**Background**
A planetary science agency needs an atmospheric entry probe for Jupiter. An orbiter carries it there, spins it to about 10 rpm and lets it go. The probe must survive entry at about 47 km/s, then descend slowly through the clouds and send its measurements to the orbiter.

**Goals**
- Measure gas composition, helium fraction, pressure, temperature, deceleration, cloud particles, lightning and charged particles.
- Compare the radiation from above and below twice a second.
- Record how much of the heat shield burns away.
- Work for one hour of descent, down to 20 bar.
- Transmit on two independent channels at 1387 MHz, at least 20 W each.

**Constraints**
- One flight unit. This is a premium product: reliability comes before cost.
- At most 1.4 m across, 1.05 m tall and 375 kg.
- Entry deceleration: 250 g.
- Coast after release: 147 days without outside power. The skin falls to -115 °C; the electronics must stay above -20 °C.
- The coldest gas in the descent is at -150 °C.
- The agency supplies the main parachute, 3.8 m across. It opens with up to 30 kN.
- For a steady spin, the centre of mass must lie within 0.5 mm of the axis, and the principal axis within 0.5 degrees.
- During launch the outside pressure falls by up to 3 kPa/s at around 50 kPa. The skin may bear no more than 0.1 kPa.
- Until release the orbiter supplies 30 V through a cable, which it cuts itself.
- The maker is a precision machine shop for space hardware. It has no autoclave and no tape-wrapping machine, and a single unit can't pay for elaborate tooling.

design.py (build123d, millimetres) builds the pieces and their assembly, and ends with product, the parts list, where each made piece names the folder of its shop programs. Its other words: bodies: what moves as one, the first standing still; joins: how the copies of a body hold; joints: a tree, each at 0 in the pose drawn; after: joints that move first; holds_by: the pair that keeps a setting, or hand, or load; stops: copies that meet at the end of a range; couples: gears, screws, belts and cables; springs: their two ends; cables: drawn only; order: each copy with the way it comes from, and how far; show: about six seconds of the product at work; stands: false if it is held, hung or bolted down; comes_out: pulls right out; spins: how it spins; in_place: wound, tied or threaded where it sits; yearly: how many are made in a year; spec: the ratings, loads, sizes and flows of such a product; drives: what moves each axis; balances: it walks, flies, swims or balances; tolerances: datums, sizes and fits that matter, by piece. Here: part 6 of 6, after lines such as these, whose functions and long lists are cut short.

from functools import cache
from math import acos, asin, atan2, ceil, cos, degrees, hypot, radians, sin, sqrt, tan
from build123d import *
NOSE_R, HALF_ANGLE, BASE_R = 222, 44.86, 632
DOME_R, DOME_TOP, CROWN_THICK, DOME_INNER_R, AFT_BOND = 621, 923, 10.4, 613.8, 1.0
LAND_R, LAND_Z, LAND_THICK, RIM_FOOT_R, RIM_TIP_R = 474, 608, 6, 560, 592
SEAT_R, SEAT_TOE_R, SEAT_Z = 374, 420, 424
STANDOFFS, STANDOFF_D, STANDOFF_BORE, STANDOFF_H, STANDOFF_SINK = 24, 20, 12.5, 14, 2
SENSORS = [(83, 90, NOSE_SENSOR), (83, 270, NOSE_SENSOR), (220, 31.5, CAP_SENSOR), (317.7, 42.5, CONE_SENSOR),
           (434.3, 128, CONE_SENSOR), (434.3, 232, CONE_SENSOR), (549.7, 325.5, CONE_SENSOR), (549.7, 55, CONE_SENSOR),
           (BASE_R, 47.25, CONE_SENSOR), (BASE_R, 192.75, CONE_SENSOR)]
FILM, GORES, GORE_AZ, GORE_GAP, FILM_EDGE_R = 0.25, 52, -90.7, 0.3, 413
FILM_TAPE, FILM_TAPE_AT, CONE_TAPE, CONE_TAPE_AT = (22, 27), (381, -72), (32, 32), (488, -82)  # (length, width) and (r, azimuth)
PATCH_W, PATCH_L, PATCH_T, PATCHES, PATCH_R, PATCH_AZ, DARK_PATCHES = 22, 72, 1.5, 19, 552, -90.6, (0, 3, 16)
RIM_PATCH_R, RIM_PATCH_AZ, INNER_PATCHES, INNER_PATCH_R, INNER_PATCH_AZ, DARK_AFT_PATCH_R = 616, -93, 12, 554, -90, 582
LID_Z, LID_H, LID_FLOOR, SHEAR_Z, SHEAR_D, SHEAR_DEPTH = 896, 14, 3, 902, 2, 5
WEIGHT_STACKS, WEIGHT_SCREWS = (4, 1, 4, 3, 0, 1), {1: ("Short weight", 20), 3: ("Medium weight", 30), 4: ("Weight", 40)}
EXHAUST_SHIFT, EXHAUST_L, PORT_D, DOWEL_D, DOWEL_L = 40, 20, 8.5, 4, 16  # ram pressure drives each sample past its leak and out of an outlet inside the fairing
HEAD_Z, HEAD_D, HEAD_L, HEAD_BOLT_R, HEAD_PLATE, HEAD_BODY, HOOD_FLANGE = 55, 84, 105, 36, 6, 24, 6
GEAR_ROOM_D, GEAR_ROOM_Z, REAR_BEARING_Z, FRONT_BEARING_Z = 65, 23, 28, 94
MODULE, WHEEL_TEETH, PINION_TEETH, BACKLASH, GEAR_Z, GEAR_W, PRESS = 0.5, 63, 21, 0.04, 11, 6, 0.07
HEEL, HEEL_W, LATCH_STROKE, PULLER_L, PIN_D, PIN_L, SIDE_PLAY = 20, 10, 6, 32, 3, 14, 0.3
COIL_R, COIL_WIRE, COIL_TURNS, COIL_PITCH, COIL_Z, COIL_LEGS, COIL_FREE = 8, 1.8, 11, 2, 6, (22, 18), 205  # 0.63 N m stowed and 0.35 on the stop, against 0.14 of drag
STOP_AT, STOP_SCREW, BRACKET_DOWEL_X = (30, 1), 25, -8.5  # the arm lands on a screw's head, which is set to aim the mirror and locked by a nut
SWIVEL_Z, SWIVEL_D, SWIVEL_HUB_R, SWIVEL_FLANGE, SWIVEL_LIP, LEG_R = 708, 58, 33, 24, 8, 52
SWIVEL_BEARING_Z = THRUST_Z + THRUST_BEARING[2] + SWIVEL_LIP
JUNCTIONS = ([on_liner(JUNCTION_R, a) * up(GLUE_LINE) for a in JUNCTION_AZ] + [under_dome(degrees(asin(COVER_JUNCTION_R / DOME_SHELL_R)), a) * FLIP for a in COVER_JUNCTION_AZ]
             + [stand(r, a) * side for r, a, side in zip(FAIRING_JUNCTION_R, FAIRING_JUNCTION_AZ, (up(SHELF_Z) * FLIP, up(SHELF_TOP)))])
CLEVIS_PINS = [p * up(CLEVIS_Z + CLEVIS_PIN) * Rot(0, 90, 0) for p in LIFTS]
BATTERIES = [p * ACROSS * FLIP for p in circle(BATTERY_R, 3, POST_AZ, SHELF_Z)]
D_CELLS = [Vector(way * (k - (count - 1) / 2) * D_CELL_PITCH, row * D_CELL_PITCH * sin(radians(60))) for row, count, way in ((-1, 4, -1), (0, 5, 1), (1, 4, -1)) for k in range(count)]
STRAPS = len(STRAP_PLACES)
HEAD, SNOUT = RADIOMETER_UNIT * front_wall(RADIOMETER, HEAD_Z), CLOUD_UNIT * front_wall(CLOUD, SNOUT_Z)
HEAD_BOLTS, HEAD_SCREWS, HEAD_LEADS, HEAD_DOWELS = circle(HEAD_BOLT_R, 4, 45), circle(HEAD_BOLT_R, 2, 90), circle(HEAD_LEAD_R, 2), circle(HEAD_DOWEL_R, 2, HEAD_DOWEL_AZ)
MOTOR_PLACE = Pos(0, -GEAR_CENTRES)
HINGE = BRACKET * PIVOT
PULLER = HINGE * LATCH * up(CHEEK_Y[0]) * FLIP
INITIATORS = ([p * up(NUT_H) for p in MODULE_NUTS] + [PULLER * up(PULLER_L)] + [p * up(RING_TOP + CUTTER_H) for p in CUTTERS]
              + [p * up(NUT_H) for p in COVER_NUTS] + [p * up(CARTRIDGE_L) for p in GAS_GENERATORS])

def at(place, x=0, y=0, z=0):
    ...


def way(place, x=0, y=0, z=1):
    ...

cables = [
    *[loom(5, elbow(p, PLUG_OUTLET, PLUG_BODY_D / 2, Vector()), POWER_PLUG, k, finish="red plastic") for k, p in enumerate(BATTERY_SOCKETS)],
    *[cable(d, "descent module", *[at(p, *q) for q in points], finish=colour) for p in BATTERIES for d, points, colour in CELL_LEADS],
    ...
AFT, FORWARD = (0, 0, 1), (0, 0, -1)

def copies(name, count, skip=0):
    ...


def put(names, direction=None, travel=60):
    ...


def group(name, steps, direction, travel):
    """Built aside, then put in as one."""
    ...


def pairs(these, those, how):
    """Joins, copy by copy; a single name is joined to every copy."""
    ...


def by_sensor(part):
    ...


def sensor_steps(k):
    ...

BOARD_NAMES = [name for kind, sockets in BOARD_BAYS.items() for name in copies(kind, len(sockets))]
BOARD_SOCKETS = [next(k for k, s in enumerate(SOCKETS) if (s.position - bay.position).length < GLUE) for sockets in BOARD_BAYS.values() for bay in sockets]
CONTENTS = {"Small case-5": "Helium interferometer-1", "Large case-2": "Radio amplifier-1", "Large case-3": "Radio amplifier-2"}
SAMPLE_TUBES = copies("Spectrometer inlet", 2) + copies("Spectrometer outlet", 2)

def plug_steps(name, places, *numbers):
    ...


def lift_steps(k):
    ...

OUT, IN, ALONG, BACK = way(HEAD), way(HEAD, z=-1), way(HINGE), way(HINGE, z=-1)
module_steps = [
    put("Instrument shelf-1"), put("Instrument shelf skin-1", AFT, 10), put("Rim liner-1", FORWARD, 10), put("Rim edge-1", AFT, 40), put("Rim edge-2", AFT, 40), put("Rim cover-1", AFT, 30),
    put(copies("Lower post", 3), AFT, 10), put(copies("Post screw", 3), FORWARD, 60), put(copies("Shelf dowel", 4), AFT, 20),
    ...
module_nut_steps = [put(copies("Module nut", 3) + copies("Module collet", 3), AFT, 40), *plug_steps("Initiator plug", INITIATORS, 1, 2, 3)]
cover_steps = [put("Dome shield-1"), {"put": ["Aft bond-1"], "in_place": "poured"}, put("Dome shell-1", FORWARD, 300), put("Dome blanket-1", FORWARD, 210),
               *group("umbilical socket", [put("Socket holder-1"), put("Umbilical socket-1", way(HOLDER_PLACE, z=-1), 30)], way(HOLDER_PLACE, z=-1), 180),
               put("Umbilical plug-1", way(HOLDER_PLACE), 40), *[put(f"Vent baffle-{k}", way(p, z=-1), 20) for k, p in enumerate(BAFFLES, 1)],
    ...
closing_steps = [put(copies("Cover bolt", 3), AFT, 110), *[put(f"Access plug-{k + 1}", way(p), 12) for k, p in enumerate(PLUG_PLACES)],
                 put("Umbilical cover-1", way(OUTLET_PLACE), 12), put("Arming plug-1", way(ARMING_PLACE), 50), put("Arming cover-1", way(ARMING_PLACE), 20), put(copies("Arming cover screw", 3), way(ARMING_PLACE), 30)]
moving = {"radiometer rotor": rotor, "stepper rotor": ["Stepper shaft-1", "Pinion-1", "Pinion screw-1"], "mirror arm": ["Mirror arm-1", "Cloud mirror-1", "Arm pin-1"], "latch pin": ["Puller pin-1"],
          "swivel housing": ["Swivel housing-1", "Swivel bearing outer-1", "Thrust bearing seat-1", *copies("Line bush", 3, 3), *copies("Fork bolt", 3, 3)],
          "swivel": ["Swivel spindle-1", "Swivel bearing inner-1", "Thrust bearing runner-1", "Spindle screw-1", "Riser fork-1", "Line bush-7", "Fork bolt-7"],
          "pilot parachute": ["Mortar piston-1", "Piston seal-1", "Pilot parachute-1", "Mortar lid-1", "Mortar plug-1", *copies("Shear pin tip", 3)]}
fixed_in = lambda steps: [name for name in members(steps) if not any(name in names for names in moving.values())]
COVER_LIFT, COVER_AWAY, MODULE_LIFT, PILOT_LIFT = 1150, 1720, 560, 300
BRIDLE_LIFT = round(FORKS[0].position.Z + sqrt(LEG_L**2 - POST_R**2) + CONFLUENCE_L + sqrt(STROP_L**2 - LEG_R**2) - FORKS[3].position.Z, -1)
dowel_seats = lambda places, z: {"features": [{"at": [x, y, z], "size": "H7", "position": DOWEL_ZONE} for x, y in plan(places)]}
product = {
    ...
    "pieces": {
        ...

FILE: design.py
        # The M12 screws and studs, which bear the opening shock, are of class 12.9
        # Every screw and stud is set with locking adhesive, which the joins don't list
        **{name + " " + word: {"bought": f"ISO4762 M{size}"} for name, word, size in (
            ("Cover nut", "screw", "4x10"), ("Clevis", "bolt", "8x45"), ("Cover", "bolt", "8x35"), ("Mortar", "screw", "4x16"), ("Post", "screw", "12x55"), ("Clamp", "screw", "4x20"),
            ("Fairing", "screw", "4x16"), ("Lid", "screw", "4x12"), ("Radiometer lid", "screw", "4x35"), ("Foot", "screw", "5x16"), ("Board", "screw", "3x8"),
            ("Heater", "screw", "5x50"), ("Spectrometer", "screw", "5x30"), ("Analyser", "screw", "8x25"), ("Motor", "screw", "2.5x6"), ("Hood", "screw", "3x35"), ("Head", "screw", "4x40"),
            ("Plug", "screw", "3x16"), ("Can", "screw", "5x16"), ("Bracket", "screw", "4x20"), ("Antenna", "screw", "4x10"), ("Dipole", "screw", "3x6"),
            ("Arming cover", "screw", "4x16"), ("Cutter", "screw", "4x20"), ("Accelerometer", "screw", "5x16"), ("Optics", "screw", "5x16"), ("Stop", "screw", f"5x{STOP_SCREW}"),
            ("Bridle", "screw", "12x30"), ("Fork", "bolt", "12x45"), ("Spindle", "screw", "12x35"), *[(kind, "screw", f"5x{length}") for kind, length in WEIGHT_SCREWS.values()])},
    },
    "bodies": {"aeroshell": ["Cone shield-1", *copies("Module collet", 3)], "descent module": fixed_in(module_steps) + copies("Module nut", 3) + copies("Initiator plug", 3),
               "aft cover": fixed_in(cover_steps + closing_steps) + copies("Cover collet", 3), **moving},
    "joins": [
        *pairs(["Nose cap-1", "Cone shield-1", "Forward shell-1"], "Forward bond-1", "glue"), ["Nose cap-1", "Cone shield-1", "glue"], ["Annulus shield-1", "Rim ring-1", "glue"],
        *pairs(["Payload ring-1", "Rim ring-1", *copies("Harness junction", 2), *copies("Thermometer", 2)], "Forward shell-1", "glue"),
        *pairs(by_sensor("winding"), ["Nose cap-1"] * 3 + ["Cone shield-1"] * 7, "glue"), *pairs(by_sensor("rod"), by_sensor("winding"), "glue"),
        *pairs(copies("Sensor disc", 10), by_sensor("winding"), "glue"), *pairs(copies("Sensor sleeve", 10), by_sensor("rod"), "glue"),
        *pairs(copies("Standoff", STANDOFFS), "Payload ring-1", "glue"), *pairs(["Nose blanket-1", "Skirt blanket-1"], "Forward shell-1", "glue"),
        *pairs(["Dome blanket-1", "Arming well-1", *copies("Vent baffle", 2)], "Dome shell-1", "glue"), *pairs(["Mortar tube-1", "Main parachute-1"], "Crown blanket-1", "glue"),
        *pairs(copies("Guide rail", 3), "Payload ring-1", "press"), ["Gold cap-1", "Nose cap-1", "glue"], *pairs(copies("Tab", GORES), copies("Gold gore", GORES), "glue"),
        *pairs(["Rim seal-1", "Foot seal-1"], "Annulus shield-1", "glue"), ["Film tape-1", f"Gold gore-{round((FILM_TAPE_AT[1] - GORE_AZ) * GORES / 360) + 1}", "glue"], *pairs(["Cone tape-1", "Rim stud-1"], "Cone shield-1", "glue"),
        # The gores are only taped down along their edges, and burn off first
        *pairs(copies("Gold gore", GORES) + copies("Cone patch", PATCHES - len(DARK_PATCHES)) + copies("Dark cone patch", len(DARK_PATCHES)) + copies("Aft patch", PATCHES), "Cone shield-1", "glue"),
        *pairs(copies("Aft patch", INNER_PATCHES, PATCHES) + ["Dark aft patch-1"] + copies("Lift wrap", 3), "Annulus shield-1", "glue"), *pairs(copies("Rope eye", 3), copies("Clevis bolt", 3), "linked"),
        *pairs(["Dome shield-1", "Dome shell-1"], "Aft bond-1", "glue"), ["Umbilical socket-1", "Socket holder-1", "glue"], ["Riser pin-1", "Mortar mount-1", "glue"],
        *pairs(["Cover ring-1", "Mortar mount-1", "Socket holder-1", *copies("Harness junction", 2, 2), *copies("Thermometer", 2, 2)], "Dome shell-1", "glue"),
        ["Main parachute-1", "Dome shell-1", "glue"],  # only its bag is held, by laces to bonded loops, and the riser draws the canopy out of it
        *pairs([*copies("Access plug", 3), "Umbilical cover-1", "Plug seal-1"], "Dome shield-1", "glue"), ["Mortar plug-1", "Mortar lid-1", "glue"],
        *pairs(["Mortar piston-1", "Mortar lid-1"], "Pilot parachute-1", "glue"),  # the lid is tied to the bag, which it strips off, and the piston only pushes
        # Each shear pin is one piece, drawn as the two halves that it breaks into
        *pairs(copies("Shear pin head", 3) + ["Swivel pad-1"], "Mortar tube-1", "glue"), *pairs(copies("Shear pin tip", 3), "Mortar lid-1", "glue"),
        *pairs(copies("Module nut", 3), "Rim cover-1", "glue"),  # staked with epoxy once they are tight
        *pairs(["Rim liner-1", "Rim cover-1"], "Instrument shelf-1", "glue"), *pairs(copies("Rim edge", 2), ["Rim liner-1", "Rim cover-1"], "glue"),
        ["Instrument shelf skin-1", "Instrument shelf-1", "glue"], ["Upper shelf skin-1", "Upper shelf-1", "glue"], *pairs(copies("Coax grommet", 2), "Antenna cup-1", "glue"),
        *pairs(copies("Spin vane", 3), "Fore fairing-1", "weld"), *pairs(["Vent-1", *copies("Wall boss", 2)], "Aft fairing-1", "weld"), *pairs(SAMPLE_TUBES, "Spectrometer can-1", "weld"),  # TIG welds
        *pairs(["Fore blanket-1", "Nose seal-1", *copies("Boom", 3)], "Fore fairing-1", "glue"), *pairs(["Pressure sensor-1", "Air thermometer-1", "Inlet ferrule-1"], copies("Boom", 3), "glue"),
        *pairs(copies("Inlet cap", 4), SAMPLE_TUBES, "glue"), *pairs(copies("Harness junction", 2, 4), ["Instrument shelf-1", "Instrument shelf skin-1"], "glue"),
        # The blankets hang on bonded tapes
        *pairs(["Wall blanket-1", "Upper blanket-1", "Step blanket-1", "Deck blanket-1", "Ferrite antenna-1", "Snout boot-1", *copies("Head boot", 2), "Grommet-1", *copies("Lightning lens", 2)], "Aft fairing-1", "glue"),
        *[[inside, case, "glue"] for case, inside in CONTENTS.items()], *pairs(copies("Exciter", 2), copies("Radio amplifier", 2), "glue"),
        *[[f"Socket-{socket + 1}", board, "solder"] for board, socket in zip(BOARD_NAMES, BOARD_SOCKETS)],
        *pairs(copies("Spectrometer dowel", 3), "Spectrometer base-1", "press"), *pairs(copies("Head dowel", 2), "Motor plate-1", "press"), ["Drum pin-1", "Rotor hub-1", "press"],
        *[[f"Cell-{k + 1}", f"Cell holder-{k // 13 + 1}", "glue"] for k in range(39)], *pairs(copies("Battery protector", 3), copies("Cell holder", 3), "glue"),
        *[[f"Cell strap-{k + 1}", f"Cell-{k + end}", "weld"] for k in range(len(BATTERIES) * STRAPS) for end in (1, 2) if k % STRAPS + end <= len(D_CELLS)],  # spot welds: a battery is changed as a whole
        *pairs(["Rotor wheel-1", "Rear bearing inner-1"], "Rotor hub-1", "press"), ["Front bearing inner-1", "Rotor drum-1", "press"],
        ["Rear bearing outer-1", "Head housing-1", "glue"],  # with silicone, which gives as the seat shrinks; the front bearing's outer ring floats against its spring
        *pairs(["Index sensor-1", "Head plug-1", "Head grommet-1"], "Motor plate-1", "glue"), ["Head socket-1", "Radiometer case-1", "glue"], *pairs(copies("Black body", 2), copies("Black body cup", 2), "glue"),
        *pairs(["Rotor drum-1", "Condensing cone-1", "Detector package-1", "Toroidal mirror-1"], "Rotor hub-1", "glue"), *pairs(["Folding mirror-1", "Diamond window-1"], "Rotor drum-1", "glue"),
        *pairs(copies("Black body cup", 2) + copies("Lead sleeve", 2), "Head hood-1", "glue"), *pairs(["Cloud sensor case-1", "Snout window-1"], "Snout-1", "glue"),
        # The dowels have retaining compound as well, against the heat of the descent
        *pairs(copies("Shelf dowel", 4), "Instrument shelf-1", "press"), *pairs(copies("Optics dowel", 2), "Cloud sensor case-1", "press"), *pairs(copies("Bridle peg", 3), copies("Bridle eye", 3), "press"),
        *pairs(["Bracket pin-1", "Arm pin-2"], "Arm bracket-1", "press"), ["Arm pin-1", "Mirror arm-1", "press"], ["Cloud mirror-1", "Mirror arm-1", "glue"],
        ["Swivel bearing outer-1", "Swivel housing-1", "press"], ["Swivel bearing inner-1", "Swivel spindle-1", "press"], ["Thrust bearing seat-1", "Swivel housing-1", "glue"],
    ],
    "joints": [
        {"name": "aft cover release", "type": "slide", "on": "aeroshell", "moves": "aft cover", "at": [0, 0, LAND_Z], "axis": AFT, "range": [0, COVER_AWAY], "comes_out": True, "holds_by": ["Cover collet-1", "Cover nut-1"]},
        {"name": "pilot ejection", "type": "slide", "on": "aft cover", "moves": "pilot parachute", "at": [0, 0, LID_Z], "axis": AFT, "range": [0, PILOT_LIFT], "comes_out": True},
        {"name": "forward shield release", "type": "slide", "on": "aeroshell", "moves": "descent module", "at": [0, 0, SEAT_Z], "axis": AFT, "range": [0, MODULE_LIFT], "comes_out": True,
         "after": {"aft cover release": COVER_LIFT}, "holds_by": "load"},  # the three module nuts hold it until they are fired; then the parachute's drag does
        # The main parachute draws the swivel out of its well until the bridle is taut; from the well's mouth on only the bridle guides it
        {"name": "bridle", "type": "slide", "on": "descent module", "moves": "swivel housing", "at": [0, 0, SWIVEL_Z], "axis": AFT, "range": [0, BRIDLE_LIFT], "comes_out": True,
         "after": {"aft cover release": COVER_AWAY}, "holds_by": ["Swivel pad-1", "Riser fork-1"]},
        {"name": "descent spin", "type": "hinge", "on": "swivel housing", "moves": "swivel", "at": [0, 0, SWIVEL_Z + SWIVEL_BEARING_Z], "axis": AFT, "after": {"aft cover release": COVER_LIFT}},
        {"name": "radiometer", "type": "hinge", "on": "descent module", "moves": "radiometer rotor", "at": tuple(at(HEAD, z=REAR_BEARING_Z)), "axis": OUT, "range": [-90, 180]},  # it flips 180 degrees between sky and depth, or between its two black bodies
        {"name": "stepper", "type": "hinge", "on": "descent module", "moves": "stepper rotor", "at": tuple(at(HEAD * MOTOR_PLACE)), "axis": OUT},
        {"name": "arm latch", "type": "slide", "on": "descent module", "moves": "latch pin", "at": tuple(at(PULLER)), "axis": BACK, "range": [0, LATCH_STROKE]},
        {"name": "mirror arm", "type": "hinge", "on": "descent module", "moves": "mirror arm", "at": tuple(at(HINGE)), "axis": ALONG, "range": [0, 90],
         "after": {"aft cover release": COVER_LIFT, "forward shield release": MODULE_LIFT, "arm latch": LATCH_STROKE}, "holds_by": ["Mirror arm-1", "Puller pin-1"]},
    ],
    "stops": [{"joint": "mirror arm", "at": 90, "between": ["Mirror arm-1", "Stop screw-1"]}, {"joint": "arm latch", "at": LATCH_STROKE, "between": ["Puller pin-1", "Pin puller-1"]}],
    "couples": [{"follows": "stepper", "drive": "radiometer", "ratio": -WHEEL_TEETH / PINION_TEETH, "between": ["Pinion-1", "Rotor wheel-1"]}],
    "springs": [{"copy": "Arm spring-1", "from": ["descent module", tuple(at(HINGE, -COIL_LEGS[1] - PIN_D, COIL_R, COIL_Z + COIL_TURNS * COIL_PITCH))], "to": ["mirror arm", tuple(at(HINGE, COIL_LEGS[0] + PIN_D, COIL_R, COIL_Z))]}],
    # The mortar is driven by the gas of its two generators, the latch by its puller's charge, once each
    "drives": [{"joint": "radiometer", "by": ["Stepper-1", "Stepper shaft-1"], "rated": 0.24, "peak": 0.48, "speed": 6000, "brake": False},  # at full speed and from rest; 180 degrees in 60 ms take 0.15 N m
               {"joint": "pilot ejection", "by": ["Mortar tube-1", "Mortar piston-1"], "rated": 4000, "peak": 6000, "speed": 30000},
               {"joint": "arm latch", "by": ["Pin puller-1", "Puller pin-1"], "rated": 200, "peak": 200, "speed": 1000}],
    "cables": cables,
    "order": [
        put("Nose cap-1"), put("Cone shield-1", AFT, 80), {"put": ["Forward bond-1"], "in_place": "poured"}, put("Forward shell-1", AFT, 460), put("Payload ring-1", AFT, 250),
        put(copies("Standoff", STANDOFFS), AFT, 10), put("Nose blanket-1", AFT, 460), put("Skirt blanket-1", AFT, 200),
        put(copies("Thermometer", 2) + copies("Harness junction", 2), AFT, 460),
        *group("rim ring", [put("Rim ring-1"), put(copies("Cover nut", 3) + copies("Cover collet", 3), FORWARD, 10), put(copies("Cover nut screw", 6), FORWARD, 12),
                            *plug_steps("Initiator plug", INITIATORS, 7, 8, 9)], AFT, 70),
        *[step for k in range(len(SENSORS)) for step in sensor_steps(k)],
        put(copies("Guide rail", 3) + copies("Release stud", 3), AFT, 35), put("Annulus shield-1", AFT, 30), {"put": ["Rim seal-1"], "in_place": "poured"},
        put(copies("Lift stud", 3), AFT, 30), put(copies("Lift wrap", 3), AFT, 100), put(copies("Lift post", 3), AFT, 105), put(copies("Lift spacer", 3), AFT, 45), put(copies("Lift clevis", 3), AFT, 25),
        *[step for k in range(3) for step in lift_steps(k)], put("Earthing lug-1", way(CLEVIS_PINS[0]), 12),
        *group("descent module", module_steps, AFT, MODULE_LIFT), *module_nut_steps, *plug_steps("Junction plug", JUNCTIONS, 1, 2),
        *group("aft cover", cover_steps, AFT, 220), {"put": ["Foot seal-1"], "in_place": "poured"},
        put("Gold cap-1", FORWARD, 150), put(copies("Gold gore", GORES)[::2], FORWARD, 20), put(copies("Gold gore", GORES)[1::2], FORWARD, 20), put([*copies("Tab", GORES), "Film tape-1", "Cone tape-1"], FORWARD, 20),
        put(copies("Cone patch", PATCHES - len(DARK_PATCHES)) + copies("Dark cone patch", len(DARK_PATCHES)), FORWARD, 20), put([*copies("Aft patch", PATCHES + INNER_PATCHES), "Dark aft patch-1", "Rim stud-1"], AFT, 20), *closing_steps],
    "tolerances": {"Motor plate": dowel_seats(HEAD_DOWELS, HEAD_PLATE / 2), "Head housing": dowel_seats(HEAD_DOWELS, HEAD_PLATE + DOWEL_L / 4),
                   "together": [["Instrument shelf", "Arm bracket"]]},  # screwed together on the bench, and the reamer run through both before the dowels go in
    "spins": {"axis": AFT, "at": [0, 0, SEAT_Z]},
    "show": [{"move": {"spin": 60}, "seconds": 1, "steady": True}, {"move": {"pilot ejection": PILOT_LIFT}, "seconds": 0.5}, {"move": {"aft cover release": COVER_LIFT}, "seconds": 1},
             {"move": {"bridle": BRIDLE_LIFT / 3}, "seconds": 0.4}, {"move": {"forward shield release": MODULE_LIFT}, "seconds": 1}, {"move": {"arm latch": LATCH_STROKE}, "seconds": 0.2}, {"move": {"mirror arm": 90}, "seconds": 0.5},
             {"move": {"radiometer": 180, "spin": 0, "descent spin": 60}, "seconds": 1, "steady": True}, {"move": {"radiometer": 0, "spin": -60, "descent spin": 120}, "seconds": 1, "steady": True}],
    "stands": False,
    "balances": True,  # it flies, steadied by its spin and its shape
    "spec": {"grams": 338000, "size": [2 * BASE_R, 2 * BASE_R, DOME_TOP], "volts": 39, "hot": dict.fromkeys(copies("Heater", 36), 45) | {"Black body-2": 137}},
}
